**Kick-off: twin-boom pusher reconnaissance drone**

Our survey crews watch forests, pipelines and coast from remote gravel strips. Hired aircraft are costly and often late. We already build and repair our own field equipment, so we will build this unmanned aircraft too: six a year.

**What it carries**
- 136 kg of payload. This is a sensor turret (60 kg, 360 mm across, reaching 470 mm below its mounting face, six M8 on a 260 mm circle), its electronics (56 kg, 420 × 240 × 400 mm) and 20 kg of other equipment.
- The turret needs a clear view all round in flight, and must survive rough landings.
- Ten hours in the air on one filling of 100LL petrol.

**What it must fit**
- The engine we keep spares for: a 119 kW turbocharged, air-cooled flat four. Its SAE 2 propeller flange has six 15.88 mm bushings on a 120.65 mm circle.
- Our 28 V ground equipment.
- Parking bays 10.5 m wide.
- Field shelters 7.2 m deep, with a door 5.2 m wide and 2.2 m high. The crew may take the aircraft partly apart to get it in.

**Loads and safety**
- Take-off mass of 726 kg, with payload and fuel.
- Limit loads of 3.8 g upward and 1.5 g downward.
- Touchdown at a sink rate of 2.5 m/s.
- Stable in flight from full tanks to empty.
- Spilled fuel must not damage the outside.
- A radio command separate from the flight computer must stop the engine.

**Cost**
Aim for €120,000 per airframe, including its share of tooling over three years. Engine, propeller, sensors and avionics are not included.

Processes and suppliers are open. If a target can't be met, show me the shortfall and what caused it.

**Design reasoning**

## What sizes the aircraft

Four cases govern:

- **3.8 g pull-up:** about 20.4 kN m in the wing between the booms (estimate).
- **Landing:** about 14.8 kN on one main wheel at 2.84 m/s, a little above the sink rate asked (estimate).
- **Tail load:** 2.7 kN, half to each boom. 1.35 kN × 2.74 m = 3.7 kN m at the rear boom fitting; I use 4.
- **Fuel burn:** 160 litres weigh 115 kg, and the balance must survive their loss.

## Fitting a 9.5 m wing into a 5.2 m door

| Question | Chosen | Rejected, and why |
|---|---|---|
| Wing | Outer panels come off 2.3 m from the middle, leaving 4.6 m | One piece: 9.5 m long, in a 7.2 m shelter |
| Fins | Two, 1.24 m high, one per boom | One of equal area and shape: √2 × 1.24 = 1.75 m high, with its top near 2.5 m |
| Turret | Swings down through belly doors | Fixed at the belly: about 100 mm above ground, while a leg absorbing 1.3 kJ at 14.8 kN peak moves about 180 mm |
| Fuel | Two 80-litre tanks just ahead of the wing spar | In the sensor bay: emptying them moves the balance about 145 mm, or 18% of the mean chord |
| Structure | Metal, plywood and formed sheet on foam | Carbon and glass: lighter, but moulds and curing are spread over only six sets a year |

The last choice follows the cost aim and costs us mass.

The engine sits at the rear of the pod. The booms stand 1,910 mm apart, which leaves 110 mm between each tube and the 1,550 mm propeller. Battery, flight computer, radio and navigation unit go in the nose to balance the engine.

## Wing and booms

Two 25.4 mm square 7075 caps run 4.6 m through the centre wing. Between the booms, doublers thicken them. Caps and doublers give 6.6 × 10⁶ mm⁴, so 20.4 kN m × 80.8 mm gives 249 MPa. A 25.4 mm thick tongue on each outer panel slides 350 mm into this spar. Two pins stop the panel twisting, one bolt locks it, and the wiring plugs together as it goes home.

Each boom is a 140 × 2 mm 6061 tube. At the bolt holes, 4 kN m gives about 150 MPa; 6061-T6 yields at about 240. Saddles carry both booms on a welded 150 × 120 × 3 mm box behind the wing spar.

The pod's sides are doors between the firewall and the wing frame, so a 9.53 mm plate beam on each side carries the shear there.

## Legs for gravel

Each main leg is a 19.05 mm steel leaf, 140 mm wide at its outer clamp. 14.8 kN × 0.64 m over 8,470 mm³ is about 1,120 MPa, or 1,165 with the twist from its sweep, so it needs 42CrMo4 hardened to 48 HRC. Tyres are 5.00-5, with disc brakes on the mains. The nose leg is a bought oleo strut. The propeller's tips pass about 0.4 m above the ground, where stones from the wheels can strike them; gravel runs must show whether the wheels need guards, which aren't in the model.

## Skins that meet petrol

Polycarbonate forms cheaply, but petrol cracks it. The pod, its covers and the centre wing therefore have PPSU skins. The cowl is PPSU too, because of the heat. Flaps, outer wings, tail and turret doors lie away from the spill path and stay polycarbonate.

## Pieces and processes at six a year

| Pieces | Material | Process and what it asks |
|---|---|---|
| Skins, cowl, covers | PPSU, polycarbonate | Thermoformed on one-sided tools, then routed; halves split at the chord |
| Wing and tail cores | Polyurethane foam | Poured in the closed skins; ribs have holes for the flow |
| Frames, floors, most ribs | Plywood | Cut flat; tabs and slots locate them |
| Caps, doublers, gear beams | 7075 | Sawn from stock bar, so straight |
| Fittings and side beams | 6061, 7075 | Laser-cut plate |
| Saddles, brackets, tongues | 7075 | Milled from plate |
| Boom, cross spar | 6061 | Sawn tube, drilled and welded |
| Engine mount | S355 | Sawn tube and cut plate, welded |
| Main legs | 42CrMo4 | Cut from plate, bent, hardened; edges ground |
| Main axles, wing pins; wheels | 42CrMo4; 6061 | Turned |
| Tanks | PA6 | Rotomoulded; rounded corners, even 4 mm wall |
| Scoop, nose cap, drive covers | PA12 | Printed, no tooling |

## Moving parts

For the surfaces I assume 50 m/s: 1,530 Pa × area × chord × 0.25.

| Axis | Needs | Has |
|---|---|---|
| Aileron | 25 N m | 25 rated, 51 peak |
| Elevator | 26 N m | 60 rated, 102 peak |
| Rudder | 15 N m | 25 rated, 51 peak |
| Flap | 25 N m | 67 N m |
| Nose steering, standing still | 69 N m (estimate) | 60 rated, 102 peak |
| Turret cradle | 1.8 kN to lift; 7 kN held at 3.8 g | 4.5 kN; holds 12 kN |
| Propeller | 119 kW at 2,700 rpm = 421 N m | Engine's own shaft and bearings |

Aileron torque has almost no continuous margin at that speed. The ailerons must take the elevator's servos, which give 60 N m rated, for 50 g and 2 A more each. Steering at rest relies on peak torque; how long the servo can give it must be settled with its maker. Surfaces turn on 6 mm steel rods in bronze bushes, held by milled brackets.

Bought parts include the engine, propeller, turret, servos, actuators, tyres, bearings, brake calipers and their master cylinder, avionics, pumps and valves.

## Air, fuel and wiring

A chin scoop with a 0.047 m² mouth feeds air up through the cylinder fins. It leaves by a slot on top, three gills below and the gap at the spinner.

Both tanks feed a collector. A bleed hose rises from its top to the left tank, so trapped air can leave it. The shut-off valve is on the tank side of the firewall.

Looms follow the pod walls, then run behind the wing spar and down the booms. They have plugs at every break. The 100 A alternator covers 62 A in cruise; the battery helps at peaks.

## Building and reaching it

1. Bolt legs and beams between the firewall and wing frame; add side beams, then floors and frames from rear to front, with the turret and nose equipment going in on the way.
2. Fit the tanks, then close the pod's belly and sides.
3. Build the wing and tail around their drives, close the skins and pour the foam.
4. Bolt on the centre wing, engine, tail and booms, then the outer panels.
5. Fit cowl, propeller and spinner last.

Screwed doors reach the battery, avionics and servo board, and covers reach the wing and tail drives. A lid reaches the oil and top spark plugs. The fairing over the tanks is bonded on and runs under the wing's upper skin, so changing a tank means lifting off the centre wing and cutting the fairing free. The whole upper cowl comes off only after the propeller, which I accept for a close-fitting tail.

## Check against the brief

| Target | Verdict |
|---|---|
| 136 kg payload | Turret and electronics are mounted; the other 20 kg has shelf space but no fixings yet: both side shelves need inserts, and bearers beneath: 10 kg at 3.8 g is 373 N, which bows a bare 9 mm shelf some 35 mm over its 735 mm length (estimate). Not within the mass limit with useful fuel |
| 726 kg take-off | **Missed:** about 832 kg with full payload and tanks, 812 kg without the last 20 kg |
| Ten hours | **Missed at 726 kg:** full payload leaves about 9 kg of fuel. With full tanks, 11.5 kg/h is available, or about 41 kW at 0.28 kg/kWh (estimate). The cruise drag must be worked out against that; to be tested |
| 10.5 m bay | Met: 9.5 m |
| Shelter | Met: 4.6 m wide with panels off, for a 5.2 m door; 1.97 m high, for 2.2 m; under 6.5 m long, for 7.2 m |
| 3.8 g up | Calculated: 249 MPa between the booms. Beyond the doublers, even the full 20.4 kN m would give the bare caps 395 MPa; 7075-T6 yields at about 480. Proof load to be done |
| 1.5 g down | The spar sees 1.5 / 3.8 × 249 = 98 MPa. To be tested: tank straps reach 194 MPa but may bow 34 mm, so the tanks lift and strain their necks and hoses. The straps must be 19.05 mm thick, not 9.53, with longer screws and ends bevelled to clear the fairing: 34 / 2³ = about 4 mm, for 1.2 kg more |
| 2.5 m/s sink | Calculated for the main legs: 1,165 MPa, against a yield of about 1,400 at 48 HRC. The nose strut's load and stroke are still to be worked out; drop test to be done |
| Stable, full to empty | Balance at 25 to 30% of mean chord with full payload, 27 to 32% without the last 20 kg; neutral point estimated at 40 to 45%. To be flown |
| Fuel spills | PPSU skins along the spill path, with a painted PA12 scoop behind the drains; soak test to be done |
| Separate engine stop | Met: the radio's own channel grounds both magnetos and shuts the fuel valve |
| Engine | Flange met: the extension has six 16 mm seats on a 120.65 mm circle for the 15.88 mm bushings. The mount's bolt places must be checked on one of your spare engines |
| Turret's view | **Missed in part:** its optical axis hangs about 40 mm below the open doors, but the fixed wheels and legs mask narrow sectors near the horizon, and straight ahead the nose wheel hides the view down to about 27° below it (estimate). Can the crews work with that, or must the legs retract, at a cost in mass and money? |
| Turret in rough landings | Stowed behind closed doors. Both main wheels at 14.8 kN, plus wing lift, make about 5.2 g: 7 × 5.2 / 3.8 = 9.6 kN on a ram that holds 12; drop test to be done |
| 28 V ground equipment | **Missed in part:** the voltage matches, but there is no outside ground-power socket yet. One must go into the nose, near the battery and far from propeller and petrol |
| Six a year | Low-tooling processes suit it; shop capacity to be confirmed |
| €120,000 | Not costed: parts, labour and an eighteenth of the tooling must be priced before release. Formed skins, flat-cut frames and sawn spars serve it |

The mass is the serious fault. Either the permitted mass rises, with the loads recalculated and proved at 832 kg, or we pay for lighter laminated structure. Ground cooling also needs a test, because a pusher propeller blows no air into the scoop.

## Not to fly yet: ailerons and tank straps

The model that follows still has the weaker aileron servos and thin straps, and lacks the shelf inserts, shelf bearers and ground socket. Servos, straps, the pricing and the choices on mass and on the turret's view hold up its release. Inserts, bearers and socket can follow, but the last 20 kg stays on the ground until then. Whatever these changes weigh comes off the 9 kg of fuel.

design.py (build123d, millimetres) builds the pieces and their assembly, and ends with product, the parts list, where each made piece names the folder of its shop programs. Its other words: bodies: what moves as one, the first standing still; joins: how the copies of a body hold; joints: a tree, each at 0 in the pose drawn; loops: pins that close a linkage; cables: drawn only; order: each copy with the way it comes from, and how far; show: about six seconds of the product at work; yearly: how many are made in a year; spec: the ratings, loads, sizes and flows of such a product; drives: what moves each axis; tools: tool points with their payload; balances: it walks, flies, swims or balances; tolerances: datums, sizes and fits that matter, by piece. Part 1 of 7:

FILE: design.py
import functools
import math
from bisect import bisect
from collections import namedtuple
from contextlib import contextmanager

from build123d import *


# The airframe is laid out level (x to the right wing, y forward, main axles at y = 0) and then set on its wheels.
ATTITUDE = 1.5  # nose-up
TYRE_D, TYRE_W, RIM_D, RIM_W = 360, 126, 127, 89  # tyre 5.00-5
AXLE_Z = TYRE_D / 2
BOND = 0.15  # glue line
SEAM = 0.095  # half the glue line between two shells
PLY_RIB, PLY, PLY_FRAME, PLY_MAIN = 6, 9, 12, 18
SHEET, THIN_PLATE, PLATE, THICK_PLATE, SLAB = 3.04, 4.76, 6.35, 9.53, 25.4  # metal stock
ROUTED = 7  # radius of routed corners
EDGE_BREAK = 0.5  # on the main legs and brake discs
PITCH = {3: 0.5, 4: 0.7, 5: 0.8, 6: 1, 8: 1.25, 10: 1.5, 11.11: 1.27, 12: 1.75, 14: 1.5, 24: 1.5}
CLEAR = {3: 3.4, 4: 4.5, 5: 5.5, 6: 6.6, 8: 9, 10: 11, 12: 13.5}

# Aerofoil surfaces. A station is (place along the span, nose y, chord, upper crown, lower crown).
SKIRT = 6  # a forming tool runs on this far past the chord
EDGE = 3  # half the thickness of every trailing edge
WING_Z, WING_WALL = 1260, 2
WING = [(-100, 635, 980, 103, 54), (1050, 635, 980, 103, 54), (4560, 526, 502, 53, 28)]
WING_TIP = [WING[-1], (4630, 520, 488, 47, 27), (4685, 504, 466, 37, 26), (4725, 480, 438, 25, 25)]
BREAK_X = 2300  # outer panels come off here
TAIL_Z, TAIL_WALL = 1195, 2
TAILPLANE = [(-1000, -2660, 580, 40, 40), (1000, -2660, 580, 40, 40)]
FIN = [(960, -2732, 615, 31, 31), (1210, -2582, 812, 49, 49), (2030, -3172, 378, 22, 22)]
FIN_KEEL, KEEL_RISE = (830, -2810, 532, 22, 22), 8  # the fin's lower edge, and the angle at which it rises aft
BOOM_X, BOOM_Z, BOOM_D, BOOM_WALL = 955, 1210, 140, 2
BOOM_FRONT, BOOM_END, BOOM_NOSE = 215, -2720, 105
BOOM_MOUTH, BOOM_SPIGOT = 183, 15  # the tube ends behind the cross spar, and the nose runs on under it
COLLAR_Y, COLLAR_RISE, COLLAR_TUCK = (-2500, -3040), 88, 42  # the fin's sleeve round the boom grows taller, then narrower

# Wing structure, heights from the chord plane
SPAR_Y, SPAR_Z, SPAR_END = 350, 20, 4500
DOUBLERS = {"Upper spar doubler": (1, 19.05), "Lower spar doubler": (-1, 9.53)}  # between the booms: 20.4 kN m at 3.8 g gives 250 MPa
OUTER_CAP, INNER_WEB, OUTER_WEB = 9.53, 2.28, 1.52
TONGUE_H, TONGUE_REACH, TONGUE_PLAY, LOCK_X = 73, 350, 0.1, 2190
TONGUE_BOLTS = (50, 175, 300)  # from the break
SOCKET_BOLTS, FITTED = (-30, -52, -74, -296, -318, -340), 6.1  # from the break: they tie both caps to the webs where the tongue pries with 21 kN
CROSS_TUBE, BOOM_RIB_T, REAR_BLOCK_H = (150, 120, 3), 7.94, 100  # the welded cross spar takes each boom's 4 kN m to the pod at 39 MPa
ROOT_RIB_X, OUTER_RIB_X, FLAP_RIB_X = 455, (2850, 3950), (1520, 1805)
WING_PINS, PIN_D, PIN_LENGTH = ((480, 18), (130, 14)), 19, 26
WING_BOLT_X, BLOCK_W, WING_SLEEVE_D, DRIVER_D = 230, 60, 30, 30
WING_PLATE = [(165, 1168), (275, 1168), (275, 1297), (230, 1308), (165, 1318)]  # spreads a wing bolt's 36 kN of lift and tail moment into its frame
LOOM_Y, LOOM_Z, LOOM_D, LOOM_WAY = 303, 8, 32, 28
RISER_AT, RISER_D, BOOM_LOOM_Z, HAND_HOLE_D = (150, 255), 60, 60, 50
SADDLE_Y, SADDLE_W, SADDLE_Z, SADDLE_SCREWS = (150, -110), 165, (30, 98), (45, 80)  # heights from the boom's axis
PLUG_W, PLUG_WAY, BOOM_PORT_Y, PORT_D = 30, 34, 30, 24
AERIAL_AT, LIGHT_AT, LIGHT_LEAN, WICK_X, WICK_LENGTH = (4535, 330), (4710, 250, 26.9), (0.245, -0.075, 1), 3265, 170

# Tail structure
TAIL_SPAR_Y, TAIL_END, TAIL_RIB_X, TAIL_LOOM_Y = -2725, 870, 500, -2850
TAIL_BOLT_Y, SLEEVE_D, SLEEVE_LENGTH = (-2765, -2940), 22, 98
RUDDER_RELIEF = (872, -3300)  # the tailplane's ends run in toward this point, clear of the rudders
TAIL_SPAR_END, TAIL_SCREW_Z = 876, 14
KEEL_Y, FIN_RIB_Z = (-2600, -2975), 1700
RAIN_HOLE_D, FIN_DRAIN, ELEVATOR_DRAIN = 6, (-2865, 6), (168, 0)  # at the lowest point of each fin, beside its seam, and of the elevator's cover, ahead of the hinge
FIN_SPAR_RAKE, FIN_SPAR_SPAN = 34, (-95, 0, 830)  # welded on the boom's mitred end; the fin's 390 N m give 80 MPa

# Control surfaces. Hinges lie along the hinge line; horn is the hinge that carries it, face the side it stands on, way the side of its rib.
Control = namedtuple("Control", "surface stations skews hinges horn face way reach travel sections")
CONTROLS = {"flap": Control("wing", (1075, 2285), (0, 0), (60, 630, 1150), 1, -1, 1, 55, (0, 30), (2,)),
            "aileron": Control("wing", (2305, 4480), (0, 0), (70, 1080, 2110), 1, -1, 1, 75, (-20, 15), (10,)),
            "elevator": Control("tailplane", (-845, 845), (0, 0), (60, 667, 1150, 1630), 1, 1, 1, 75, (-25, 15), (2,)),
            "rudder": Control("fin", (990, 1210, 2040), (20, 20), (130, 290, 880), 1, -1, -1, 75, (-25, 25), (2, 8))}
HINGE_CHORD, ELEVATOR_Y, RUDDER_Y, RUDDER_RAKE = 0.74, -3040, -3065, 20
CONTROL_WALL, END_GAP, RUDDER_GAP, NOTCH, NOTCH_DEPTH = 1.5, 4, 9, (-10, 23), 18
REAR_SPAR = {"flap": PLY, "aileron": PLY, "elevator": THIN_PLATE, "rudder": PLY}
HINGE_D, HINGE_PLAY, BUSH_D, BUSH_FLANGE = 6, 0.2, 10, 2
HINGE_FLOAT, HINGE_COLLAR, ROD_WAY = 4, (12, 8), 7  # a set collar locates each surface at its horn, and the other hinges float
Bracket = namedtuple("Bracket", "reach lug height foot pitch pin screw")
HINGE_BRACKET = Bracket(56, 10, 14, 39, 28, HINGE_D, 5)  # one screw over the pin's line and one under it
SERVICE = {"flap": ((175, 310), (-85, 60)), "aileron": ((90, 216), (-172, 55)), "elevator": ((149, 277), (-176, 55)), "rudder": ((90, 216), (-172, 55))}  # openings, ahead of the hinge and across the servo's rib
SERVICE_LAP, SERVICE_WALL, SKIN_INSERT_D, SKIN_INSERT_BASE = 20, 2, 7, 22
SERVICE_CORNER = {"rudder": 78}  # cut off, clear of the boom's sleeve
ARM_SLOT = (46, (-13, 14))  # half its length, and its edges beside the link

# Servos (case thickness, length, height, rated and peak N m, grams) and their links
Servo = namedtuple("Servo", "thick long high rated peak grams")
SERVOS = {"Light": Servo(38, 81, 96, 9, 17, 700), "Medium": Servo(58, 124, 119, 17, 34, 1350), "Heavy": Servo(58, 122, 124, 40, 68, 1400)}
SERVO_SEAT, SHAFT_D, SHAFT_SQUARE, ARM, SHAFT_SHIFT = 23, 14, 10, 50, 4  # the seat lies this far behind the rod
SHAFT_SOCKET, STRUT_SOCKET = 10.12, 24.16  # the arms' square holes, DIN 10 (D11); retaining compound takes up the backlash
Eye = namedtuple("Eye", "bore ball wide d thick")
ROD_EYE, RAM_EYE = Eye(6, 12.7, 9, 18, 6.75), Eye(12, 22.2, 16, 32, 12)  # rod ends to ISO 12240-4, series K
BALL_W, EYE_NECK, EYE_LENGTH, PUSHROD_D = ROD_EYE.wide, 22, 36, 10
SHORT_ROD, THROTTLE_ROD, LONG_ROD = 117, 200, 246  # between pins
FLAP_ANCHOR_Z = 32

# Pod and cowl. A row is (y, half width, bottom, top, widest line, fullness above, fullness below).
NOSE_Y, CAP_Y, COWL_Y, COWL_END = 2640, 2590, 134, -775
SILL_Z, CHINE_Z, POD_LEAN = 1205, 660, 1.3
POD_WALL, BELLY_WALL, COVER_WALL, LOWER_COWL_WALL = 3.6, 3.4, 2.8, 3.1
FIREWALL_ROW = (COWL_Y, 426, 565, 1335, SILL_Z, 3.0, 3.6)
POD = [(NOSE_Y, 0, 778, 778, 778, 2, 2), (2570, 125, 680, 900, 788, 2, 2.1), (2430, 204, 622, 1008, 815, 2.1, 2.4), (2150, 287, 575, 1150, 880, 2.2, 2.9), (1800, 346, 552, 1258, 955, 2.3, 3.3),
       (1400, 382, 542, 1322, 1032, 2.4, 3.6), (1000, 402, 540, 1343, 1098, 2.5, 3.7), (600, 415, 545, 1335, 1152, 2.7, 3.7), FIREWALL_ROW]
COWL = [(COWL_END, 190, 1030, 1366, SILL_Z, 2.3, 2.3), (-740, 268, 978, 1367, SILL_Z, 2.6, 2.5), (-680, 342, 916, 1370, SILL_Z, 2.9, 2.7), (-580, 408, 832, 1378, SILL_Z, 3.1, 2.9),
        (-350, 442, 695, 1386, SILL_Z, 3.2, 3.1), (-120, 437, 608, 1366, SILL_Z, 3.1, 3.4), FIREWALL_ROW]
COWL_FOCUS = -805  # where the cowl's lines would close
HATCH_Y, FAIRING_Y, PANEL_GAP = 890, 385, 1
COWL_SLOT = (165, -578, -522)  # half width, and its two edges
CAP_WALL, CAP_SPIGOT = 6, 22
COWL_INLET, TAILPIPE_HOLE_D = (150, -90, 105), 110  # half width, and its two edges
COWL_GILLS, GILL_HALF = ((-600, -560), (-652, -614), (-700, -666)), 170  # outlets in the underside, behind the baffle
LID_HALF, LID_Y, LID_GAP = 338, (-490, -187), 3  # for the oil and the top plugs
AIR_INLET_Y, AIR_OUTLET_Y, AIR_SLOT_X, AIR_SLOT_W = (2160, 2270), (910, 1020), (27, 67, 107), 24  # in the belly, for the electronics
FAN_Z, FAN_SIZE, FAN_PITCH = 1020, (127, 38), 105
PROBE_LENGTH, CAMERA_Z, SWITCH_AT = 200, 735, (250, 1088)
SCOOP, SCOOP_WALL = [(130, 182, 430), (85, 182, 432), (10, 181, 455), (-70, 176, 520), (-135, 166, 608)], 4  # y, half width, bottom; a mouth of 0.047 m2

# Inside the pod
FIREWALL_Y, WING_FRAME_Y, BAY_FRAME_Y, NOSE_FRAME_Y, SHIELD = 144, 374.3, 1640, 2050, 0.46
RAIL_W, RAIL_END, LOOM_SLOT = 42, 1850, (372, 1066, 1174)
BAY_PORT, NOSE_PORT = (298, 1020, 44), (205, 1000, 44)  # for the looms, on each side of the bay frame and the nose frame
BATTERY_FRAME_Y, BATTERY_WINDOW = 2503, ((-36, 36), (722, 922))
NOSE_FLOOR_Z, NOSE_FLOOR_EDGE = 700, [(206, 2322), (168, 2426), (126, BATTERY_FRAME_Y)]  # it stands clear of the skin, so that the cooling air passes
NOSE_DOOR_Y, NOSE_DOOR_Z, NOSE_DOOR_GAP, SEAL_SQUEEZE = (2066, 2490), (714, 922), 3, 0.5  # in the right side
NOSE_TAB_Z, NOSE_TAB_REACH, NOSE_TAB_GAP = {"Upper": 872, "Lower": 750}, 18, 0.7  # its screws, from the frame at each end; its curved front lies on the tabs' corners
SHELF_Z, TANK_FLOOR_Z, SIDE_SHELF_Z, SIDE_SHELF_X, FLOOR_END = 900, 592, 800, 250, 1905  # undersides
SIDE_BEAM_X, SIDE_BEAM_T = 358, THICK_PLATE  # a beam on each side takes the shear from the firewall to the wing frame, where the pod's sides are doors
SIDE_BEAM_SEATS = {"Firewall": (805, 895), "Wing frame": (770, 895), "Tank frame": (805, 865)}  # its lower and upper edge in each frame
SIDE_BEAM_CREST, SIDE_BEAM_SHOULDER, SIDE_BEAM_NECK, SIDE_BEAM_R = (490, 950), 12, 22, 60
SIDE_BEAM_HOLE_Y, SIDE_BEAM_HOLE_Z, SIDE_BEAM_HOLE_D = (490, 570, 650, 730), 845, 50
TANK_X, TANK_Y, TANK_CORNER, TANK_WALL, TANK_R = (4, 338), (400, 871), (215, 740), 4, 24
TANK_BEADS, TOP_BEAD_Y, BEAD_D, BEAD_DEPTH = (790, 930, 1070), 600, 60, 6
STRAP_Y, STRAP_X, FILLER_AT, OUTLET_AT = (500, 700), 378, (75, 800), (190, 638)
VENT_AT, SENDER_AT, DRAIN_AT, BEARER_X, NOSE_BEARER_X = (150, 830), (150, 765), (60, 440), 110, 70
BEARERS = {"Tank floor": ("Tank bearer", BEARER_X, (30, 38)), "Nose floor": ("Nose bearer", NOSE_BEARER_X, (30, 65))}  # two under each deck: piece, place, depth at the ends and in the middle
VENT_OUTLETS, VENT_X, VENT_Z, VENT_LOOP_Z, ULLAGE = {1: 815, -1: 845}, 346, 760, 1304, 22  # both vents end in the right side, away from the exhaust
COLLECTOR, COLLECTOR_Z, VALVE_AT = (160, 130, 84), 628, (0, 616)
BLEED_SIDE, BLEED_FROM, BLEED_AT, HOSE_WAY_D = -1, (50, 35), (250, 820), 34  # a bleed hose rises from the collector's top to the left tank, and vents its air and vapour
BOARD, BOARD_AT, BOARD_HOLES, BOARD_STAND = (200, 100, 1.6), (0, 1130), ((94, 44), (-94, 44), (9.5, 25)), 10
BOARD_PLUGS, PLUG_PITCH, PLUG_ROW = 7, 23, 40  # in each of two rows
Unit = namedtuple("Unit", "deck at turn size sockets")
# Battery, flight computer, radio and navigation unit stand in the nose, where they balance the engine with empty tanks
UNITS = {"Battery": Unit("Nose floor", (0, 2409), 180, (200, 170, 160), 2),
         "Battery contactor": Unit("Nose floor", (-145, 2376), 90, (60, 44, 60), 3),
         "Power unit": Unit("Equipment shelf", (-8, 235), 0, (220, 120, 110), 16),
         "Flight computer": Unit("Nose floor", (42, 2144), 0, (260, 88, 190), 7),
         "Inertial unit": Unit("Side shelf left", (-298, 1430), 90, (220, 88, 160), 1),
         "Link radio": Unit("Nose floor", (42, 2244), 180, (260, 88, 190), 6),
         "Navigation unit": Unit("Nose floor", (-160, 2192), 90, (220, 88, 160), 2),
         "Mission electronics": Unit("Payload floor", (0, 1778), 0, (420, 240, 400), 3),
         "Fuel pump": Unit("Firewall", (180, 1040), 90, (120, 50, 55), 3),
         "Standby fuel pump": Unit("Firewall", (105, 1040), 90, (120, 50, 55), 3)}
UNIT_FLANGE, SOCKET_H, SOCKET_ROW = 3, 14, (12, 36)

# Sensor turret, its cradle and the belly doors
CRADLE_PIVOT, CRADLE_SWING, CRADLE_HALF, CRADLE_DROP, CRADLE_BEND = (950, 730), 70, 172, 110, 15
PAN_Y, TURRET_D, TURRET_DROP, TURRET_BOLTS = 280, 360, 290, 260
CRADLE_PIN, CRADLE_ANCHOR, CRADLE_SHAFT_D = (148, -58), (955, 1155), 25.4  # the ram pulls 7 kN at 3.8 g
POST_W, POST_SPINE, POST_SCREWS, POST_PLAY = 15, 30, (705, 775, 940, 1110), 0.3
DOOR_Y, DOOR_HALF, DOOR_HINGE, DOOR_NECK = (1040, 1612), 202, (245, 612), (78, 94)

# Landing gear
LEG_ROOT, LEG_SLOPE, LEG_KNEE, LEG_X, LEG_T = (105, 734), 27, 255, 778, 19.05
LEG_Y, LEG_W, LEG_FOOT_W, LEG_SWEEP_AT, CLAMP_AT = 257, 140, 75, 255, (-80, 175)
LEG_START, CLAMP_PITCH = -98, 152
BEAM, CLAMP_CAP = 40, (176, 30, 20)
BEAM_WINDOW = 40.7  # takes the bar as drawn; the plate's epoxy fills the play
GEAR_PLATE = [(110, 692), (262, 630), (312, 664), (326, 700), (326, 770), (90, 850)]  # its right half; the beams of both legs are tenoned through it
WHEEL_X, WHEEL_BOLTS, AXLE_BOLTS, RIM_FLANGE = 900, 88, 52, 19
DISC_X, DISC_D, DISC_T, HAT, CALIPER_R = 810, 190, 8, (110, 4, 6), 94  # the hat's diameter, wall and floor; a stop from 32 m/s warms the disc by 240 K
AXLE_D, CUP_D, CUP_W, BEARING_W, HUB_WEB, HUB_FLOOR = 31.75, 59.13, 11.81, 15.88, 8, 22  # taper roller bearing LM67048 / LM67010
STEER_Y, TRAIL, STEERED, STEER_TRAVEL, STEER_HORN = 1990, 60, -20, 25, 75
STRUT_D, PISTON_D, CROWN, CROWN_Z, STRUT_BLOCK_Z = 50, 40, (150, 70, 36), 348, (610, 850)
BRAKE_SHAFT, BRAKE_STROKE = (160, 230), 15

# Power plant; places are (x, y, z) from the crankshaft's line
CRANK_Z, FLANGE_Y, FLANGE_BOLTS, FLANGE_PILOT = 1205, -700, 120.65, 57.15  # propeller flange SAE 2
DRIVE_LUG, FLANGE_THREAD = (15.88, 8), 11.11  # its six drive bushings, tapped 7/16-20 UNF
LUG_SEAT_D = 16  # their seats in the extension, which the pilot alone centres
DOWEL, DOWEL_CIRCLE, DOWEL_SEAT = (12, 30), 84, 14  # three take the torque on into the propeller's hub
HUB_DOWEL_D, PLATE_DOWEL_D = 12.1, 12.5  # their holes in the hub, and in the spinner's back plate, which they only pass
CYLINDER_Y = {1: (-450, -290), -1: (-415, -255)}
MOUNT_EARS, EAR_Y, ISOLATOR, MOUNT_TUBE = ((165, 75), (165, -175)), -140, (76, 40), (19, 1.2)
RING, FOOT_REACH = 7.94, 28
MOUNT_FEET = (((396, -31.3), 0), ((235, -468), -90))  # bolt, and the turn of the foot
TIE = 25.4  # under each upper longeron, it takes an upper foot's 4 kN through the firewall
MOUNT_TUBES = {"Upper mount tube": (0, 20, (190, 30)), "Upper mount brace": (0, -20, (190, -85)), "Lower mount tube": (1, 20, (190, -130)), "Lower mount brace": (1, -20, (70, -180))}
ALTERNATOR_AT, STARTER_AT, ACCESSORY_Z, MAGNETO_AT = (68, -642), (-75, -652), -190, (58, -110, 25)  # the first two at their terminals
THROTTLE_AT, TAILPIPE_AT, BAFFLE_Y = (-430, -300), (-262, -30), -540
TAILPIPE_END, SHROUD_D, FIELD_AT = -725, 90, 34
FIN_TOP, DECK_X, DECK_Y, HEAD_BOSSES, BULKHEAD_Y, BAFFLE_PORT = 70, (116, 392), (-535, -170), (132, 240), -180, (185, -255)
EXTENSION, HUB_LENGTH, BACK_PLATE, BLADE_TURN = 130, 112, 4, 3
BLADE = [(185, 62, 62, 50), (225, 82, 42, 47), (290, 108, 24, 41), (420, 118, 15, 31), (560, 112, 11, 25), (690, 98, 8, 20), (755, 80, 6, 19), (775, 52, 4, 18)]  # radius, chord, thickness, pitch angle
SPINNER = [(172, 85), (171, 140), (167, 200), (150, 300), (115, 400), (62, 490), (26, 538), (0, 552)]  # radius, distance behind the flange


# ---------------------------------------------------------------- aerofoil shapes

def sin(angle):
    return math.sin(math.radians(angle))


def cos(angle):
    return math.cos(math.radians(angle))


def tan(angle):
    return math.tan(math.radians(angle))


def steps(first, last, count):
    return [first + (last - first) * k / (count - 1) for k in range(count)]


def station(surface, x):
    """Nose, chord and crowns of a surface at x, on straight lines between its stations."""
    k = min(max(bisect([s[0] for s in surface], x), 1), len(surface) - 1)
    a, b = surface[k - 1], surface[k]
    return tuple(u + (v - u) * (x - a[0]) / (b[0] - a[0]) for u, v in zip(a, b))


def foil(at, side, s):
    """The point at the share s of the chord, on the upper (1) or lower (-1) face: the NACA four-digit thickness form."""
    x, nose, chord, upper, lower = at
    form = 2.969 * math.sqrt(s) - 1.26 * s - 3.516 * s**2 + 2.843 * s**3 - 1.036 * s**4
    return Vector(x, nose - s * (chord - EDGE), side * ((upper if side > 0 else lower) * form + EDGE * s))


def height(surface, x, y, side, inset=0.0):
    """z of a surface's face over (x, y), or of a face that lies inset inside it."""
    def z(x, y):
        at = station(surface, x)
        return foil(at, side, max((at[1] - y) / (at[2] - EDGE), 0)).Z
    return z(x, y) - side * inset * math.hypot(1, (z(x + 0.1, y) - z(x - 0.1, y)) / 0.2, (z(x, y + 0.1) - z(x, y - 0.1)) / 0.2)


def half_section(at, neighbours, side, inset, blunt=False):
    """Half an aerofoil, closed by its chord; the inset allows for the sweep toward the neighbouring stations. A blunt one runs straight off its tail."""
    points = []
    for turn in steps(0, 180, 29):
        s = (1 - cos(turn)) / 2
        point = foil(at, side, s)
        along = foil(at, side, s + 1e-7) - point
        out = Vector(0, along.Z, -along.Y).normalized() * side if turn else Vector(0, 1, 0)
        sweeps = [math.hypot(1, out.dot(foil(other, side, s) - point) / (other[0] - at[0])) if other else 1 for other in neighbours]
        points.append(point - out * inset * sum(sweeps) / len(sweeps))
    flanks, slope = Edge.make_spline(points, parameters=list(range(len(points)))), points[-1] - points[-3]
    if blunt:
        floor = -side * SKIRT * (inset > 0)
        end = points[-1] + slope * ((floor - points[-1].Z) / slope.Z if inset else -EDGE / slope.Y)
        corners = points[-1], end, Vector(end.X, (points[0] if inset else end).Y, floor), points[0]
        return Wire([flanks, *map(Edge.make_line, corners, corners[1:])])
    radius = EDGE - inset
    centre = Vector(at[0], at[1] - at[2] + EDGE, 0)
    tail = centre - Vector(0, radius, 0)
    return Wire([flanks, Edge.make_three_point_arc(points[-1], centre + Vector(0, -cos(40), side * sin(40)) * radius, tail), Edge.make_line(tail, points[0])])


def round_end(section, way):
    """The quarter turn of a half section about its chord that closes a tip; way is 1 or -1 along the span."""
    chord = next(e for e in section.edges() if e.geom_type == GeomType.LINE)
    nose, tail = sorted((chord @ 0, chord @ 1), key=lambda p: -p.Y)
    return Solid.revolve(Face(section), 90, Axis(tail, (nose - tail) * way * math.copysign(1, Face(section).center().Z)))


def ruled_half(surface, places, side, inset):
    at = [station(surface, x) for x in places]
    return Solid.make_loft([half_section(s, [n for n in at[max(k - 1, 0):k + 2] if n is not s], side, inset, True) for k, s in enumerate(at)], ruled=True)


@functools.cache
def inner_wing(side, inset, past=0):
    return ruled_half(WING, (SEAM - past, *steps(20, WING[1][0], 6), *steps(1130, BREAK_X - 30, 6), BREAK_X - PANEL_GAP / 2 + past), side, inset)


@functools.cache
def outer_wing(side, inset, past=0):
    root = station(WING, BREAK_X + PANEL_GAP / 2 - past)
    at = [root, *WING_TIP, None]
    tip = [half_section(at[k], (at[k - 1], at[k + 1]), side, inset) for k in range(1, len(at) - 1)]
    sections = [half_section(s, [at[1]], side, inset) for s in (root, *(station(WING, x) for x in steps(BREAK_X + 40, 4440, 11)))]
    panel = Solid.make_loft([*sections, tip[0]], ruled=True)
    return panel.fuse(Solid.make_loft(tip), round_end(tip[-1], 1), glue=True)


def collar_size(y):
    """Half height and half width of the fin's sleeve round the boom."""
    radius = BOOM_D / 2 + BOND + TAIL_WALL
    rise, tuck = min(max((COLLAR_Y[0] - 20 - y) / 360, 0), 1), max((BOOM_END - 10 - y) / 310, 0)
    return radius + COLLAR_RISE * sin(90 * rise) ** 2, radius - COLLAR_TUCK * tuck**2


@functools.cache
def fin_half(inset, past=0):
    """The fin lies with x up the span and z across its thickness."""
    keel = half_section(FIN_KEEL, [FIN[0]], 1, inset).rotate(Axis((*FIN_KEEL[:2], 0), (0, 0, 1)), KEEL_RISE)
    sections = [keel, *(half_section(s, [n for n in FIN[max(k - 1, 0):k + 2] if n is not s], 1, inset) for k, s in enumerate(FIN))]
    rings = []
    for y in steps(*COLLAR_Y, 28):
        high, wide = (size - inset * math.hypot(1, after - size) for size, after in zip(collar_size(y), collar_size(y - 1)))
        arc = [Vector(BOOM_Z + high * cos(turn), y, wide * sin(turn)) for turn in steps(0, 180, 25)]
        rings.append(Wire([Edge.make_spline(arc, [Vector(0, 0, way * wide * math.pi / 24) for way in (1, -1)], parameters=list(range(25)), scale=False), Edge.make_line(arc[-1], arc[0])]))
    if past:
        rings.insert(0, rings[0].translate((0, past, 0)))
    return Solid.make_loft(sections, ruled=True).fuse(round_end(keel, -1), round_end(sections[-1], 1), glue=True).fuse(Solid.make_loft(rings))


# ---------------------------------------------------------------- pod shapes

def spline_through(places, values, at):
    """A natural cubic spline, its first and last cubics carried on past its ends."""
    count, gaps = len(places), [b - a for a, b in zip(places, places[1:])]
    bend, factor = [0.0] * count, [0.0] * count
    for k in range(1, count - 1):
        pivot = 2 * (gaps[k - 1] + gaps[k]) - gaps[k - 1] * factor[k - 1]
        factor[k] = gaps[k] / pivot
        bend[k] = (6 * ((values[k + 1] - values[k]) / gaps[k] - (values[k] - values[k - 1]) / gaps[k - 1]) - gaps[k - 1] * bend[k - 1]) / pivot
    for k in range(count - 2, 0, -1):
        bend[k] -= factor[k] * bend[k + 1]
    k = min(max(bisect(places, at), 1), count - 1)
    b = (at - places[k - 1]) / gaps[k - 1]
    a = 1 - b
    return a * values[k - 1] + b * values[k] + ((a**3 - a) * bend[k - 1] + (b**3 - b) * bend[k]) * gaps[k - 1] ** 2 / 6


HULLS = {"pod": (POD, NOSE_Y, -1), "cowl": (COWL, COWL_FOCUS, 1)}


@functools.cache
def hull_row(hull, y):
    """The row at y. Sizes run smoothly over the root of the distance from the tip, which rounds the tip."""
    rows, tip, _ = HULLS[hull]
    places = [math.sqrt(abs(r[0] - tip)) for r in rows]
    return [spline_through(places, [r[i] for r in rows], math.sqrt(abs(y - tip))) for i in range(1, 7)]


def hull_point(hull, y, turn):
    """The skin at y; turn is 0 at the right side's widest line, 90 on top and -90 below."""
    half, bottom, top, mid, above, below = hull_row(hull, y)
    high, power = (top - mid, above) if turn >= 0 else (mid - bottom, below)
    reach = (abs(cos(turn)) ** power + abs(sin(turn)) ** power) ** (-1 / power)
    rise = high * reach * sin(turn)
    return Vector((half - tan(POD_LEAN) * abs(rise)) * reach * cos(turn), y, mid + rise)


def hull_normal(hull, y, turn):
    along = hull_point(hull, y + 0.01, turn) - hull_point(hull, y - 0.01, turn)
    round_about = Vector(0, 0, cos(turn)) if turn % 180 == 0 else hull_point(hull, y, turn + 0.01) - hull_point(hull, y, turn - 0.01)
    return along.cross(round_about).normalized()


def hull_inside(hull, y, turn, inset, shift=0.0):
    """A point inset from the skin, in the plane at y + shift."""
    normal = hull_normal(hull, y, turn)
    flat = Vector(normal.X, 0, normal.Z)
    return hull_point(hull, y, turn) + Vector(0, shift, 0) - flat * ((inset + shift * normal.Y) / flat.length**2)


def hull_turn(hull, y, z, inset=0.0):
    """Where on the right side the skin, or a face inset from it, passes the height z."""
    low, high = -90, 90
    for _ in range(30):
        turn = (low + high) / 2
        low, high = (turn, high) if hull_inside(hull, y, turn, inset).Z < z else (low, turn)
    return turn


def hull_depth(hull, point):
    """How far a point on the right side lies under the skin."""
    half, bottom, top, mid, *_ = hull_row(hull, point.Y)
    rise = point.Z - mid
    turn = math.degrees(math.atan2(rise / (top - mid if rise >= 0 else mid - bottom), point.X / (half - tan(POD_LEAN) * abs(rise))))
    return (hull_point(hull, point.Y, turn) - point).dot(hull_normal(hull, point.Y, turn))


def hull_width(hull, y, z, inset=0.0):
    return hull_inside(hull, y, hull_turn(hull, y, z, inset), inset).X


@functools.cache
def hull_body(hull, inset, length=None):
    """The whole body, or only so much of it from its tip."""
    rows, tip, way = HULLS[hull]
    first, count = (1, 9 if length else 42) if hull == "pod" else (3.5, 26)
    sections = []
    for root in steps(first, math.sqrt(length or abs(COWL_Y - tip) + 70), count):
        y = tip + way * root**2
        shift = -inset * sum(hull_normal(hull, y, turn).Y for turn in (0, 90, 180, -90)) / 4
        arcs = [[hull_inside(hull, y, side * turn, inset, shift) for turn in steps(0, 180, 33)] for side in (1, -1)]
        sections.append(Wire([Edge.make_spline(arcs[0], parameters=list(range(33))), Edge.make_spline(arcs[1][::-1], parameters=list(range(33)))]))
    return Solid.make_loft(sections)


# ---------------------------------------------------------------- features that many pieces share

Bore = namedtuple("Bore", "at along d depth how", defaults=("drill",))  # how: drill, counterbore (plain or fitted), ream (through or blind), tap, tap through, or tap into a cross hole
Shell = namedtuple("Shell", "outer room wall cuts bores half", defaults=((), 0))  # half: 1 or -1 for a skin that is bonded to its fellow at z = 0
BASE = (Align.CENTER, Align.CENTER, Align.MIN)
TOP = (Align.CENTER, Align.CENTER, Align.MAX)
X, Y, Z = Vector(1, 0, 0), Vector(0, 1, 0), Vector(0, 0, 1)
SIDES = {1: "right", -1: "left"}
ALL = (-6000, 6000)


def between(x, y, z):
    """A block from its three spans."""
    return Solid.make_box(x[1] - x[0], y[1] - y[0], z[1] - z[0], Plane((x[0], y[0], z[0])))


def peg(start, along, d, length):
    return Solid.make_cylinder(d / 2, length, Plane(start, z_dir=along))


def drill(bores):
    """A blind tapped hole has its core drilled three pitches further."""
    for bore in bores:
        add(peg(bore.at, bore.along, bore.d, bore.depth), mode=Mode.SUBTRACT)
        if bore.how == "tap":
            add(peg(bore.at, bore.along, round(bore.d - PITCH[bore.d], 1), bore.depth + 3 * PITCH[bore.d]), mode=Mode.SUBTRACT)


def outline(*runs, rounded=(), radius=ROUTED):
    """A face from corners and curves (lists of points; three points make an arc), joined by lines. The corners in rounded get the radius."""
    runs = [[Vector(*p) for p in run] if isinstance(run, list) else [Vector(*run)] for run in runs]
    edges = []
    for run, following in zip(runs, runs[1:] + runs[:1]):
        if len(run) > 1:
            edges.append(Edge.make_three_point_arc(*run) if len(run) == 3 else Edge.make_spline(run))
        if (run[-1] - following[0]).length > 1e-6:
            edges.append(Edge.make_line(run[-1], following[0]))
    face = Face(Wire(edges))
    corners = [v for v in face.vertices() if any((Vector(v) - Vector(*p)).length < 1e-3 for p in rounded)]
    face = face.fillet_2d(radius, corners) if corners else face
    return face if face.normal_at().Z > 0 else -face


def window(x, y, radius=ROUTED, plane=Plane.XY):
    """A rectangle from its two spans, laid from the plane onto z = 0."""
    corners = [tuple(plane.from_local_coords(p))[:2] for p in ((x[0], y[0]), (x[1], y[0]), (x[1], y[1]), (x[0], y[1]))]
    return outline(*corners, rounded=corners if radius else (), radius=radius)


def disc(x, y, d):
    return Face(Wire.make_circle(d / 2, Plane((x, y, 0))))


def mortise(x, y):
    """A square window for a tenon, with its corners relieved for the router."""
    return window(x, y, 0) + [disc(a + 2.3 * i, b + 2.3 * j, 7) for a, i in zip(x, (1, -1)) for b, j in zip(y, (1, -1))]


def around(d, count, first=0):
    return [(d / 2 * cos(first + 360 * k / count), d / 2 * sin(first + 360 * k / count)) for k in range(count)]


def within(outer, inner):
    return Plane(outer.location * inner.location)


def root_of(function, low, high):
    rising = function(high) > function(low)
    for _ in range(32):
        middle = (low + high) / 2
        low, high = (middle, high) if (function(middle) < 0) == rising else (low, middle)
    return middle


def make_plate(shape, thick, holes=(), windows=(), bores=()):
    """A flat piece about z = 0; a hole is (x, y, d)."""
    with BuildPart() as plate:
        with BuildSketch(Plane.XY.offset(-thick / 2)):
            add(shape)
            for x, y, d in holes:
                with Locations((x, y)):
                    Circle(d / 2, mode=Mode.SUBTRACT)
            for opening in windows:
                add(opening, mode=Mode.SUBTRACT)
        extrude(amount=thick)
        drill(bores)
    return plate.part


def make_turned(profile, bores=()):
    """A round piece about z from its (radius, z) corners."""
    with BuildPart() as piece:
        with BuildSketch(Plane.XZ):
            Polygon(*profile, align=None)
        revolve(axis=Axis.Z)
        drill(bores)
    return piece.part


def make_tube(d, bore, length, bores=()):
    with BuildPart() as tube:
        with BuildSketch():
            Circle(d / 2)
            if bore:
                Circle(bore / 2, mode=Mode.SUBTRACT)
        extrude(amount=length)
        drill(bores)
    return tube.part


def make_bar(size, bores=()):
    with BuildPart() as bar:
        Box(*size)
        drill(bores)
    return bar.part


def make_shell(shell):
    """A formed skin: its outer body less its room, its routed cut-outs and its holes."""
    with BuildPart() as skin:
        add(shell.outer)
        add(shell.room, mode=Mode.SUBTRACT)
        span = shell.outer.bounding_box(optimal=False)
        if shell.half:
            add(between(ALL, ALL, sorted((shell.half * SEAM, -shell.half * 20))), mode=Mode.SUBTRACT)
        for cut in shell.cuts.values():
            way = X if abs(cut.normal_at().X) > 0.5 else Z
            add(Solid.extrude(cut.translate(way * (span.min.dot(way) - 5)), way * (span.size.dot(way) + 10)), mode=Mode.SUBTRACT)
        drill(shell.bores)
    return skin.part


def opposite(shell, plane):
    """The shell of the other hand."""
    def flip(v):
        return Vector(v) - plane.z_dir * 2 * plane.z_dir.dot(Vector(v))
    return Shell(shell.outer.mirror(plane), shell.room.mirror(plane), shell.wall, {name: cut.mirror(plane) for name, cut in shell.cuts.items()},
                 [b._replace(at=flip(b.at), along=flip(b.along)) for b in shell.bores], round(flip(Z * shell.half).Z))


# ---------------------------------------------------------------- standard parts

CAP_HEAD = {3: (5.5, 2.5), 4: (7, 3), 5: (8.5, 4), 6: (10, 5), 8: (13, 6), 10: (16, 8), 12: (18, 10)}  # across, key
BUTTON_HEAD = {3: (5.7, 1.65, 2), 4: (7.6, 2.2, 2.5), 5: (9.5, 2.75, 3), 6: (10.5, 3.3, 4), 8: (14, 4.4, 5)}  # across, high, key
LOW_HEAD = {5: (9, 1.5, 3)}  # across, high, key; where the steering servo's arm sweeps over its screws
LOCK_NUT = {3: (5.5, 2.4, 4), 6: (10, 5.2, 7), 8: (13, 6.8, 9.2), 10: (16, 8.4, 11.4), 12: (18, 10.8, 14.4)}  # flats, hexagon's height, height
THIN_NUT = {6: (10, 3), 24: (36, 12)}
WASHER = {5: (5.3, 10, 1), 6: (6.4, 12, 1.6), 8: (8.4, 16, 1.6), 10: (10.5, 20, 2), 12: (13, 24, 2.5), 24: (25, 44, 4)}
WIDE_WASHER = {5: (5.3, 15, 1.2), 8: (8.4, 24, 2)}


def hexagon(flats, z, amount, mode=Mode.ADD):
    with BuildSketch(Plane.XY.offset(z), mode=Mode.PRIVATE) as sketch:
        RegularPolygon(flats / 2, 6, major_radius=False)
    extrude(sketch.sketch, amount, mode=mode)


def make_cap_screw(d, length):
    with BuildPart() as screw:
        head = Cylinder(CAP_HEAD[d][0] / 2, d, align=BASE)
        chamfer(head.edges().sort_by(Axis.Z)[-1], d / 10)
        Cylinder(d / 2, length, align=TOP)
        hexagon(CAP_HEAD[d][1], d, -0.55 * d, Mode.SUBTRACT)
    return screw.part


def make_button_screw(d, length):
    across, high, key = BUTTON_HEAD[d]
    with BuildPart() as screw:
        revolve(Plane.XZ * outline((0, -length), (d / 2, -length), (d / 2, 0), (across / 2, 0), [(across / 2, 0.15 * high), (0.39 * across, 0.66 * high), (0.62 * key, high)], (0, high)), Axis.Z)
        hexagon(key, high, -0.6 * high, Mode.SUBTRACT)
    return screw.part


def make_low_head_screw(d, length):
    across, high, key = LOW_HEAD[d]
    with BuildPart() as screw:
        Cylinder(across / 2, high, align=BASE)
        Cylinder(d / 2, length, align=TOP)
        hexagon(key, high, -0.4 * d, Mode.SUBTRACT)
    return screw.part


def make_set_screw(d, length):
    with BuildPart() as screw:
        Cylinder(d / 2, length, align=TOP)
        hexagon(d / 2, 0, -1.5, Mode.SUBTRACT)
    return screw.part


def make_lock_nut(d):
    flats, low, high = LOCK_NUT[d]
    with BuildPart() as nut:
        Cylinder(0.45 * flats, high, align=BASE)
        hexagon(flats, 0, low)
        Hole(d / 2)
    return nut.part


def make_thin_nut(d):
    with BuildPart() as nut:
        hexagon(THIN_NUT[d][0], 0, THIN_NUT[d][1])
        Hole(d / 2)
    return nut.part


def make_washer(d, sizes=WASHER):
    bore, across, thick = sizes[d]
    return make_tube(across, bore, thick)


def make_clinch_nut():
    return make_turned([(2, -0.9), (2.7, -0.9), (2.7, 0), (3.95, 0), (3.95, 2), (2, 2)])


def make_skin_insert():
    shank, base = SKIN_INSERT_D / 2, SKIN_INSERT_BASE / 2
    return make_turned([(2, -1.8), (shank - 0.4, -1.8), (shank, -1.4), (shank, 0), (base, 0), (base, 1.2), (4.5, 1.2), (4.5, 5), (2, 5)])


def make_grommet(hole, wall):
    return make_bush(hole - 6, hole - 0.05, wall, hole + 7, 2)


def make_bush(bore, d, length, flange_d, flange):
    """A flanged bush or threaded insert; the flange stands on z = 0 and the body goes down."""
    return make_turned([(bore / 2, -length), (d / 2 - 0.4, -length), (d / 2, 0.4 - length), (d / 2, 0), (flange_d / 2, 0), (flange_d / 2, flange), (bore / 2, flange)])


def threads(bores):
    return [{"male": False, "d": b.d, "pitch": PITCH[b.d], "from": list(Vector(b.at)), "to": list(Vector(b.at) + Vector(b.along) * b.depth)} for b in bores if "tap" in b.how]


def male(d, first, last):
    return [{"male": True, "d": d, "pitch": PITCH[d], "from": list(first), "to": list(last)}]


# ---------------------------------------------------------------- servos, links and brackets

Link = namedtuple("Link", "plane servo shaft turn pin rod side")  # in the plane of the rod: the servo's shaft, its case's turn, the driven pin; side: where the arm points
SHAFT_TOP = SERVO_SEAT - BALL_W / 2
SHAFT_BORE = Bore((0, 0, SHAFT_TOP - 0.2), -Z, 5, 12, "tap")


def servo_bores(size):
    servo = SERVOS[size]
    return [Bore((x, y * (servo.thick / 2 - 7), 0), -Z, 5, 13, "tap") for x in (7 - servo.thick / 2, servo.long - servo.thick / 2 - 7) for y in (1, -1)]


def servo_socket(size):
    return Vector(SERVOS[size].long - SERVOS[size].thick, 0, -SERVOS[size].high)


def servo_seat(link):
    return within(link.plane, Plane((*link.shaft, -SERVO_SEAT), x_dir=(cos(link.turn), sin(link.turn), 0), z_dir=Z))


def servo_holes(size, seat, plate):
    """The holes that a servo asks of the plate it is screwed to."""
    spots = [((0, 0, 0), SHAFT_D + 4), *((bore.at, CLEAR[5]) for bore in servo_bores(size))]
    return [(*tuple(plate.to_local_coords(seat.from_local_coords(at)))[:2], d) for at, d in spots]


def arm_pin(link):
    reach = Vector(*link.pin) - Vector(*link.shaft)
    angle = math.degrees(math.acos((ARM**2 + reach.length**2 - link.rod**2) / (2 * ARM * reach.length)))
    return Vector(*link.shaft) + max((reach.normalized().rotate(Axis.Z, way * angle) * ARM for way in (1, -1)), key=lambda p: p.Y * link.side)


def make_servo_case(size):
    servo = SERVOS[size]
    with BuildPart() as case:
        with BuildSketch():
            with Locations(((servo.long - servo.thick) / 2, 0)):
                RectangleRounded(servo.long, servo.thick, 6)
        extrude(amount=-0.4 * servo.high)
        Cylinder(servo.thick / 2 - 4, 0.7 * servo.high, align=TOP)  # transducer
        with Locations((servo_socket(size).X, 0)):
            Cylinder(servo.thick / 2 - 2, servo.high - 14, align=TOP)  # motor
            Cylinder(9, servo.high, align=TOP)  # socket
        drill([Bore((0, 0, 0), -Z, SHAFT_D + 0.06, 24), *servo_bores(size)])
    return case.part


def make_servo_output():
    with BuildPart() as shaft:
        add(peg((0, 0, -23.9), Z, SHAFT_D, 23.9 + SHAFT_TOP - PLATE))
        Box(SHAFT_SQUARE - 0.04, SHAFT_SQUARE - 0.04, SHAFT_BORE.at[2], align=BASE)
        add(peg((0, 0, 0), Z, 20, SHAFT_TOP) - peg((0, 0, 0), Z, SHAFT_D, SHAFT_TOP), mode=Mode.SUBTRACT)
        drill([SHAFT_BORE])
    return shaft.part


def lever(hub, reach, tip=9):
    """A hub and a round tip on the x axis, joined by their tangents."""
    lean = (hub - tip) / reach
    out = math.sqrt(1 - lean**2)
    return outline([(hub * lean, hub * out), (-hub, 0), (hub * lean, -hub * out)], [(reach + tip * lean, -tip * out), (reach + tip, 0), (reach + tip * lean, tip * out)])


def through(x, y, d, thick, how="tap through"):
    return Bore((x, y, thick / 2), -Z, d, thick, how)


def make_lever(hub, reach, square):
    return make_plate(lever(hub, reach), PLATE, windows=[window((-square / 2, square / 2), (-square / 2, square / 2), 0)], bores=[through(reach, 0, 6, PLATE)])


def make_ball(size):
    with BuildPart() as ball:
        Sphere(size.ball / 2)
        Box(size.d, size.d, size.wide, mode=Mode.INTERSECT)
        Hole(size.bore / 2 + 0.02)
    return ball.part


def eye(size):
    """A rod end's housing round its ball, with the axis along z."""
    Cylinder(size.d / 2, size.thick)
    Sphere(size.ball / 2 + 0.04, mode=Mode.SUBTRACT)


def make_rod_end():
    with BuildPart() as end:
        add(peg((7, 0, 0), X, 6, EYE_LENGTH - 7))
        eye(ROD_EYE)
    return end.part


def pushrod_bores(pins):
    return [Bore((0, 0, z), way, 6, 18, "tap") for z, way in ((0, Z), (pins - 2 * EYE_NECK, -Z))]


def make_pushrod(pins):
    return make_tube(PUSHROD_D, 0, pins - 2 * EYE_NECK, pushrod_bores(pins))


def make_actuator_body(length, barrel, ram, size):
    """A linear actuator lies along x with its rear eye at the origin."""
    with BuildPart() as body:
        add(peg((size.d / 2 - 2, 0, 0), X, size.thick - 0.5, 26))
        eye(size)
        add(between((size.d / 2 + 15, 66), (-25.5, 25.5), (-25.5, 59.5)))  # gearbox and brake
        fillet(body.edges().filter_by(Axis.X).filter_by(lambda e: abs(e.center().Y) > 25), 10)
        add(peg((66, 0, 0), X, barrel, length - 66))
        add(peg((66, 0, 38), X, 40, 74))  # motor
        add(peg(ACTUATOR_SOCKET - Z * 12, Z, 16, 12))
        add(peg((length, 0, 0), -X, ram + 0.06, length - 50), mode=Mode.SUBTRACT)
    return body.part


ACTUATOR_SOCKET = Vector(45, 0, 71)


def make_actuator_ram(length, d, size):
    with BuildPart() as ram:
        add(peg((-length, 0, 0), X, d, length - 24))
        add(peg((-24, 0, 0), X, size.thick - 0.5, 26 - size.d / 2))
        eye(size)
    return ram.part


def bracket_bores(bracket):
    """The pin lies along z, the foot at y = reach."""
    feet = [Bore((way * bracket.pitch / 2, bracket.reach, 0), -Y, bracket.screw, 16, "tap") for way in (1, -1)]
    lock = [Bore((bracket.height / 2, 0, 0), -X, 4, bracket.height / 2 - 2, "tap into")]
    return [*lock, through(0, 0, bracket.pin + 0.03, bracket.lug, "ream"), *feet]


def make_bracket(bracket):
    tip, foot = bracket.height / 2, bracket.foot / 2
    half = [(tip, -tip), (tip, tip), (foot, bracket.reach - 18), (foot, bracket.reach)]
    return make_plate(outline(*half, *((-x, y) for x, y in half[::-1]), rounded=((tip, tip), (-tip, tip))), bracket.lug, bores=bracket_bores(bracket))


COLLAR_BORE = Bore((HINGE_COLLAR[0] / 2, 0, HINGE_COLLAR[1] / 2), -X, 4, 4, "tap through")


def make_collar():
    return make_tube(HINGE_COLLAR[0], HINGE_D + 0.03, HINGE_COLLAR[1], [COLLAR_BORE])

# ---------------------------------------------------------------- control surfaces

SURFACES = {"wing": (WING, WING_WALL, Plane((0, 0, WING_Z))), "tailplane": (TAILPLANE, TAIL_WALL, Plane((0, 0, TAIL_Z))), "fin": (FIN, TAIL_WALL, Plane((BOOM_X, 0, 0), x_dir=Z, z_dir=-X))}
RIB_STAND = HINGE_BRACKET.lug / 2 + HINGE_PLAY + BUSH_FLANGE  # from a bracket's middle to its rib
ROD_STAND = RIB_STAND + PLATE + BALL_W / 2  # and to its pushrod


def hinge_point(name, x):
    """The hinge line at x, and half the surface's thickness there."""
    rows = SURFACES[CONTROLS[name].surface][0]
    _, nose, chord, *_ = station(rows, x)
    y = {"elevator": ELEVATOR_Y, "rudder": RUDDER_Y - (x - CONTROLS["rudder"].stations[0]) * tan(RUDDER_RAKE)}.get(name, nose - HINGE_CHORD * chord)
    upper, lower = height(rows, x, y, 1), height(rows, x, y, -1)
    return Vector(x, y, (upper + lower) / 2), (upper - lower) / 2


@functools.cache
def hinge_plane(name):
    """x runs along the hinge and y forward."""
    first, last = (hinge_point(name, CONTROLS[name].stations[k])[0] for k in (0, -1))
    return Plane(first, x_dir=last - first, z_dir=(last - first).cross(Z.cross(last - first)))


@functools.cache
def control_rows(name):
    """(place along the hinge, nose radius, chord behind the hinge) at each station."""
    hinge, rows = hinge_plane(name), []
    for x in CONTROLS[name].stations:
        point, half = hinge_point(name, x)

        def past_tail(chord):
            tail = point - hinge.y_dir * chord
            at = station(SURFACES[CONTROLS[name].surface][0], tail.X)
            return at[1] - at[2] - tail.Y
        rows.append(((point - hinge.origin).length, round(half - 0.5, 1), round(root_of(past_tail, 0, 500), 1)))
    return rows


def control_plane(name):
    """The hinge plane, drooped to the trailing edge."""
    hinge = hinge_plane(name)
    return within(hinge, Plane(Rot(X=math.degrees(math.atan(hinge.origin.Z / control_rows(name)[0][2])))))


def flank(name, u):
    """Nose radius, chord, and the angle at which the flank closes."""
    _, radius, chord = station(control_rows(name), u)
    return radius, chord, math.degrees(math.asin((radius - EDGE) / (chord - EDGE)))


def control_half(name, inset, past):
    rows, sections = control_rows(name), []
    for u in (-past, *(u for a, b, count in zip(rows, rows[1:], CONTROLS[name].sections) for u in steps(a[0], b[0], count)[1:] if u < rows[-1][0] - 1), rows[-1][0] + past):
        radius, chord, lean = flank(name, u)
        nose, tail = ([Vector(u, y + r * cos(turn), r * sin(turn)) for turn in turns] for y, r, turns in ((0, radius - inset, (0, 45, 90 + lean)), (EDGE - chord, EDGE - inset, (90 + lean, 140, 180))))
        sections.append(Wire([Edge.make_three_point_arc(*nose), Edge.make_line(nose[-1], tail[0]), Edge.make_three_point_arc(*tail), Edge.make_line(tail[-1], nose[0])]))
    return Solid.make_loft(sections, ruled=True)


def rib_ways(name):
    """The side of each bracket on which its rib stands."""
    control = CONTROLS[name]
    return [1, *[control.way] * (len(control.hinges) - 2), -1]


def hinge_notches(name):
    return [window(sorted(u + way * edge for edge in NOTCH), (-NOTCH_DEPTH, 90), 5) for u, way in zip(CONTROLS[name].hinges, rib_ways(name))]


def control_shell(name, face):
    control, length = CONTROLS[name], control_rows(name)[-1][0]
    cuts = {f"hinge notch {k}": notch for k, notch in enumerate(hinge_notches(name), 1)}
    for end, u, skew, way in (("first", 0, control.skews[0], -1), ("second", length, control.skews[1], 1)):
        if skew:
            cuts[f"{end} end"] = window(sorted((0, 300 * way)), (-400, 120), 0, Plane(Location((u, 0, 0), skew)))
    past = 60 * any(control.skews)
    shell = Shell(control_half(name, 0, past), control_half(name, CONTROL_WALL, past + 40), CONTROL_WALL, cuts, half=1)
    return shell if face > 0 else opposite(shell, Plane.XY)


def control_ribs(name):
    """(piece, plane, thickness, hinge or None) of each rib in a control surface."""
    control, ribs = CONTROLS[name], []
    for k, (u, way) in enumerate(zip(control.hinges, rib_ways(name))):
        thick = PLATE if k == control.horn else PLY_RIB
        piece = "horn rib" if k == control.horn else "hinge rib" if name == "elevator" else "root hinge rib" if k == 0 else "tip hinge rib"
        ribs.append((f"{name.title()} {piece}", Plane.YZ.offset(u + way * (RIB_STAND + HINGE_FLOAT * (k != control.horn) + thick / 2)), thick, k))
    for end, u, skew, way in (("root", 0, control.skews[0], 1), ("tip", control_rows(name)[-1][0], control.skews[1], -1)):
        plane = within(Plane(Location((u, 0, 0), skew)), Plane.YZ.offset(way * PLY_RIB / 2))
        ribs.append((f"{name.title()} {'end' if name == 'elevator' else end} rib", plane, PLY_RIB, None))
    return ribs


def control_lining(name, plane, thick, a):
    """Half the height of a rib at a."""
    def face(u, y, _):
        radius, _, lean = flank(name, u)
        return (radius - CONTROL_WALL - BOND + y * sin(lean)) / cos(lean)
    return lining(face, plane, thick, a, 1)


def control_holes(name, plane, thick):
    return [(a, 0, round(1.1 * control_lining(name, plane, thick, a))) for share in (0.27, 0.5) for a in [-share * flank(name, plane.origin.X)[1]]]


def make_control_rib(piece):
    name = piece.split()[0].lower()
    control, (_, plane, thick, hinge) = CONTROLS[name], next(rib for rib in control_ribs(name) if rib[0] == piece)
    radius, chord, lean = flank(name, plane.origin.X)
    hub, shift = radius - CONTROL_WALL - BOND - 0.1, plane.origin.Y / plane.x_dir.Y
    tail = root_of(lambda a: control_lining(name, plane, thick, a) - 3, -1.2 * chord, 0)
    upper = [(a, control_lining(name, plane, thick, a)) for a in steps(tail, -hub * sin(lean) - shift - 2, 5)]
    nose = [(hub * cos(turn) - shift - thick / 2 * abs(plane.x_dir.X), hub * sin(turn)) for turn in (80, 0, -80)]
    shape = outline(upper, nose, [(a, -b) for a, b in upper[::-1]])
    holes = [*control_holes(name, plane, thick), (-shift, 0, 10 if hinge is None else BUSH_D + 0.1)]
    if hinge != control.horn:
        return make_plate(shape, thick, holes)
    horn = lever(12, control.reach).rotate(Axis.Z, 90 * control.face)
    return make_plate(shape + horn, thick, holes, bores=[horn_bore(name)])


def horn_bore(name):
    return through(0, CONTROLS[name].face * CONTROLS[name].reach, 6, PLATE)


def hinge_rod_span(name):
    return CONTROLS[name].hinges[0] - 12, CONTROLS[name].hinges[-1] + 12


def make_hinge_rod(name):
    first, last = hinge_rod_span(name)
    radius, length = HINGE_D / 2, last - first
    return make_turned([(0, 0), (radius - 1, 0), (radius, 1), (radius, length - 1), (radius - 1, length), (0, length)])


def across(name, u, way=1):
    """The plane square to a hinge at u, with x forward."""
    hinge = hinge_plane(name)
    return Plane(hinge.from_local_coords((u, 0, 0)), x_dir=hinge.y_dir, z_dir=hinge.x_dir * way)


def control_link(name):
    control = CONTROLS[name]
    plane, side = across(name, control.hinges[control.horn] + control.way * ROD_STAND, control.way), control.face * control.way
    pin = plane.to_local_coords(control_plane(name).from_local_coords((0, 0, control.face * control.reach)))
    size, rod, turn = ("Heavy", LONG_ROD, 180) if name == "elevator" else ("Medium", SHORT_ROD, 0)
    return Link(plane, size, (rod - 2, side * SHAFT_SHIFT), turn, (pin.X, pin.Y), rod, side)


def link_plan(name):
    """x runs forward from the hinge, y along it."""
    plane = control_link(name).plane
    return Plane(plane.origin, x_dir=plane.x_dir, z_dir=plane.x_dir.cross(plane.z_dir))


def link_slots(name):
    """Where a servo's arm and the horn, or the flap's ram, leave the skin."""
    link, plane = control_link(name), link_plan(name)
    spans = {"ram slot": (0, 150)} if name == "flap" else {"horn notch": (-10, 38), "servo slot": (link.shaft[0] - ARM_SLOT[0], link.shaft[0] + ARM_SLOT[0])}
    return {slot: window(span, ARM_SLOT[1], plane=plane) for slot, span in spans.items()}


def cove(name, first, last):
    """What a skin gives up to its control surface, from first to last along the hinge."""
    (u0, r0, _), (u1, r1, _) = control_rows(name)[-2:]
    corners = [hinge_plane(name).from_local_coords(p) for p in (*((u, (r0 + (r1 - r0) * (u - u0) / (u1 - u0)) / 2) for u in (first, last)), (last, -500), (first, -500))]
    if name == "rudder":
        foot = CONTROLS[name].stations[0] - RUDDER_GAP
        corners[0] += (corners[1] - corners[0]) * ((foot - corners[0].X) / (corners[1].X - corners[0].X))
        corners[3] = corners[0] - Y * 500
    corners = [(p.X, p.Y) for p in corners]
    return outline(*corners, rounded=corners[:2])


def make_wick():
    """A static wick: a foot that is bonded to the skin, and a drooping rod that points to -y."""
    with BuildPart() as wick:
        with BuildSketch():
            SlotOverall(44, 12, rotation=90)
        extrude(amount=7)
        add(peg((0, -12, 3.6), -Y, 6, 30))
        with Locations((0, -42, 3.6)):
            Sphere(3.4)
        add(peg((0, -42, 3.6), (0, -cos(12), -sin(12)), 6, WICK_LENGTH - 12))
    return wick.part


# ---------------------------------------------------------------- ribs and spars

Web = namedtuple("Web", "surface plane thick span holes windows bores", defaults=((), (), ()))
INNER_BACK, OUTER_BACK = (SPAR_Y - SLAB / 2 - BOND - web for web in (INNER_WEB, OUTER_WEB))
CAP_Z = TONGUE_H / 2 + TONGUE_PLAY + SLAB / 2
CROSS_BACK = FIREWALL_Y + PLY_MAIN / 2 + PLATE + SLAB
CROSS_Y = CROSS_BACK + CROSS_TUBE[0] / 2
END_RIB = PLY_MAIN / 2 + PANEL_GAP / 2
LOOM_HOLE = (LOOM_Y, LOOM_Z, LOOM_D)
BOOM_RIB = (SADDLE_W + BOOM_RIB_T) / 2


def lining(face, plane, thick, a, side):
    """How far a plate may reach across at a before either of its faces meets the skin."""
    reaches = []
    for z in (-thick / 2, 0, thick / 2):
        b = 0
        for _ in range(3):
            point = plane.from_local_coords((a, b, z))
            b += face(point.X, point.Y, side) - point.Z
        reaches.append(side * b)
    return side * min(reaches)


def make_web(piece):
    """A rib or a spar's web, cut to the skins round it."""
    web = webs()[piece]
    rows, wall, _ = SURFACES[web.surface]
    gap = BOND if abs(web.plane.z_dir.X) > 0.5 else BOND / 2

    def face(x, y, side):
        return height(rows, x, y, side, wall + gap)
    runs = [[[(a, lining(face, web.plane, web.thick, a, side)) for a in steps(first, last, 14)] for first, last in zip(web.span, web.span[1:])] for side in (1, -1)]
    return make_plate(outline(*runs[0], *(run[::-1] for run in runs[1][::-1])), web.thick, web.holes, web.windows, web.bores)


def lightening(surface, places):
    """Holes of half the depth at the places (along the plate, x, y)."""
    faces = [[height(SURFACES[surface][0], x, y, side) for side in (1, -1)] for _, x, y in places]
    return [(place[0], round((upper + lower) / 2), round((upper - lower) / 2)) for place, (upper, lower) in zip(places, faces)]


def rear_spar_y(name, x):
    """The front face of the spar that carries a control surface."""
    hinge = hinge_plane(name)
    front = hinge.from_local_coords((0, HINGE_BRACKET.reach + REAR_SPAR[name], 0))
    return front.Y + (x - front.X) * hinge.x_dir.Y / hinge.x_dir.X


def wing_rib(x, thick, back, holes=(), span=None, lightened=True):
    span = span or (rear_spar_y("flap", x + thick / 2), back)
    count = max(int((span[1] - span[0] - 70) / 105), 1)
    places = [(round(y), x, y) for y in steps(span[0] + 5, span[1] - 55, 2 * count + 1)[1::2]] if lightened else []
    spare = [hole for hole in lightening("wing", places) if all(abs(hole[0] - a) > (hole[2] + d) / 2 + 12 for a, _, d in holes)]
    return Web("wing", Plane.YZ.offset(x), thick, span, [*holes, *spare])


def nose_rib(x, thick, back, holes):
    return Web("wing", Plane.YZ.offset(x), thick, (2 * SPAR_Y - back, station(WING, x + thick / 2)[1] - 16), holes)


def spar_web(way, thick, span, holes):
    return Web("wing", Plane.XZ.offset(-SPAR_Y - way * (SLAB / 2 + BOND + thick / 2)), thick, span, holes)


def rear_spar(name, span, windows=(), holes=()):
    hinge, thick = hinge_plane(name), REAR_SPAR[name]
    plane = Plane(hinge.from_local_coords((0, HINGE_BRACKET.reach + thick / 2, 0)), x_dir=hinge.x_dir, z_dir=-hinge.y_dir)
    feet = [(u, way * HINGE_BRACKET.pitch / 2, CLEAR[5]) for u in CONTROLS[name].hinges for way in (1, -1)]
    return Web(CONTROLS[name].surface, plane, thick, span, [*feet, *holes], windows)
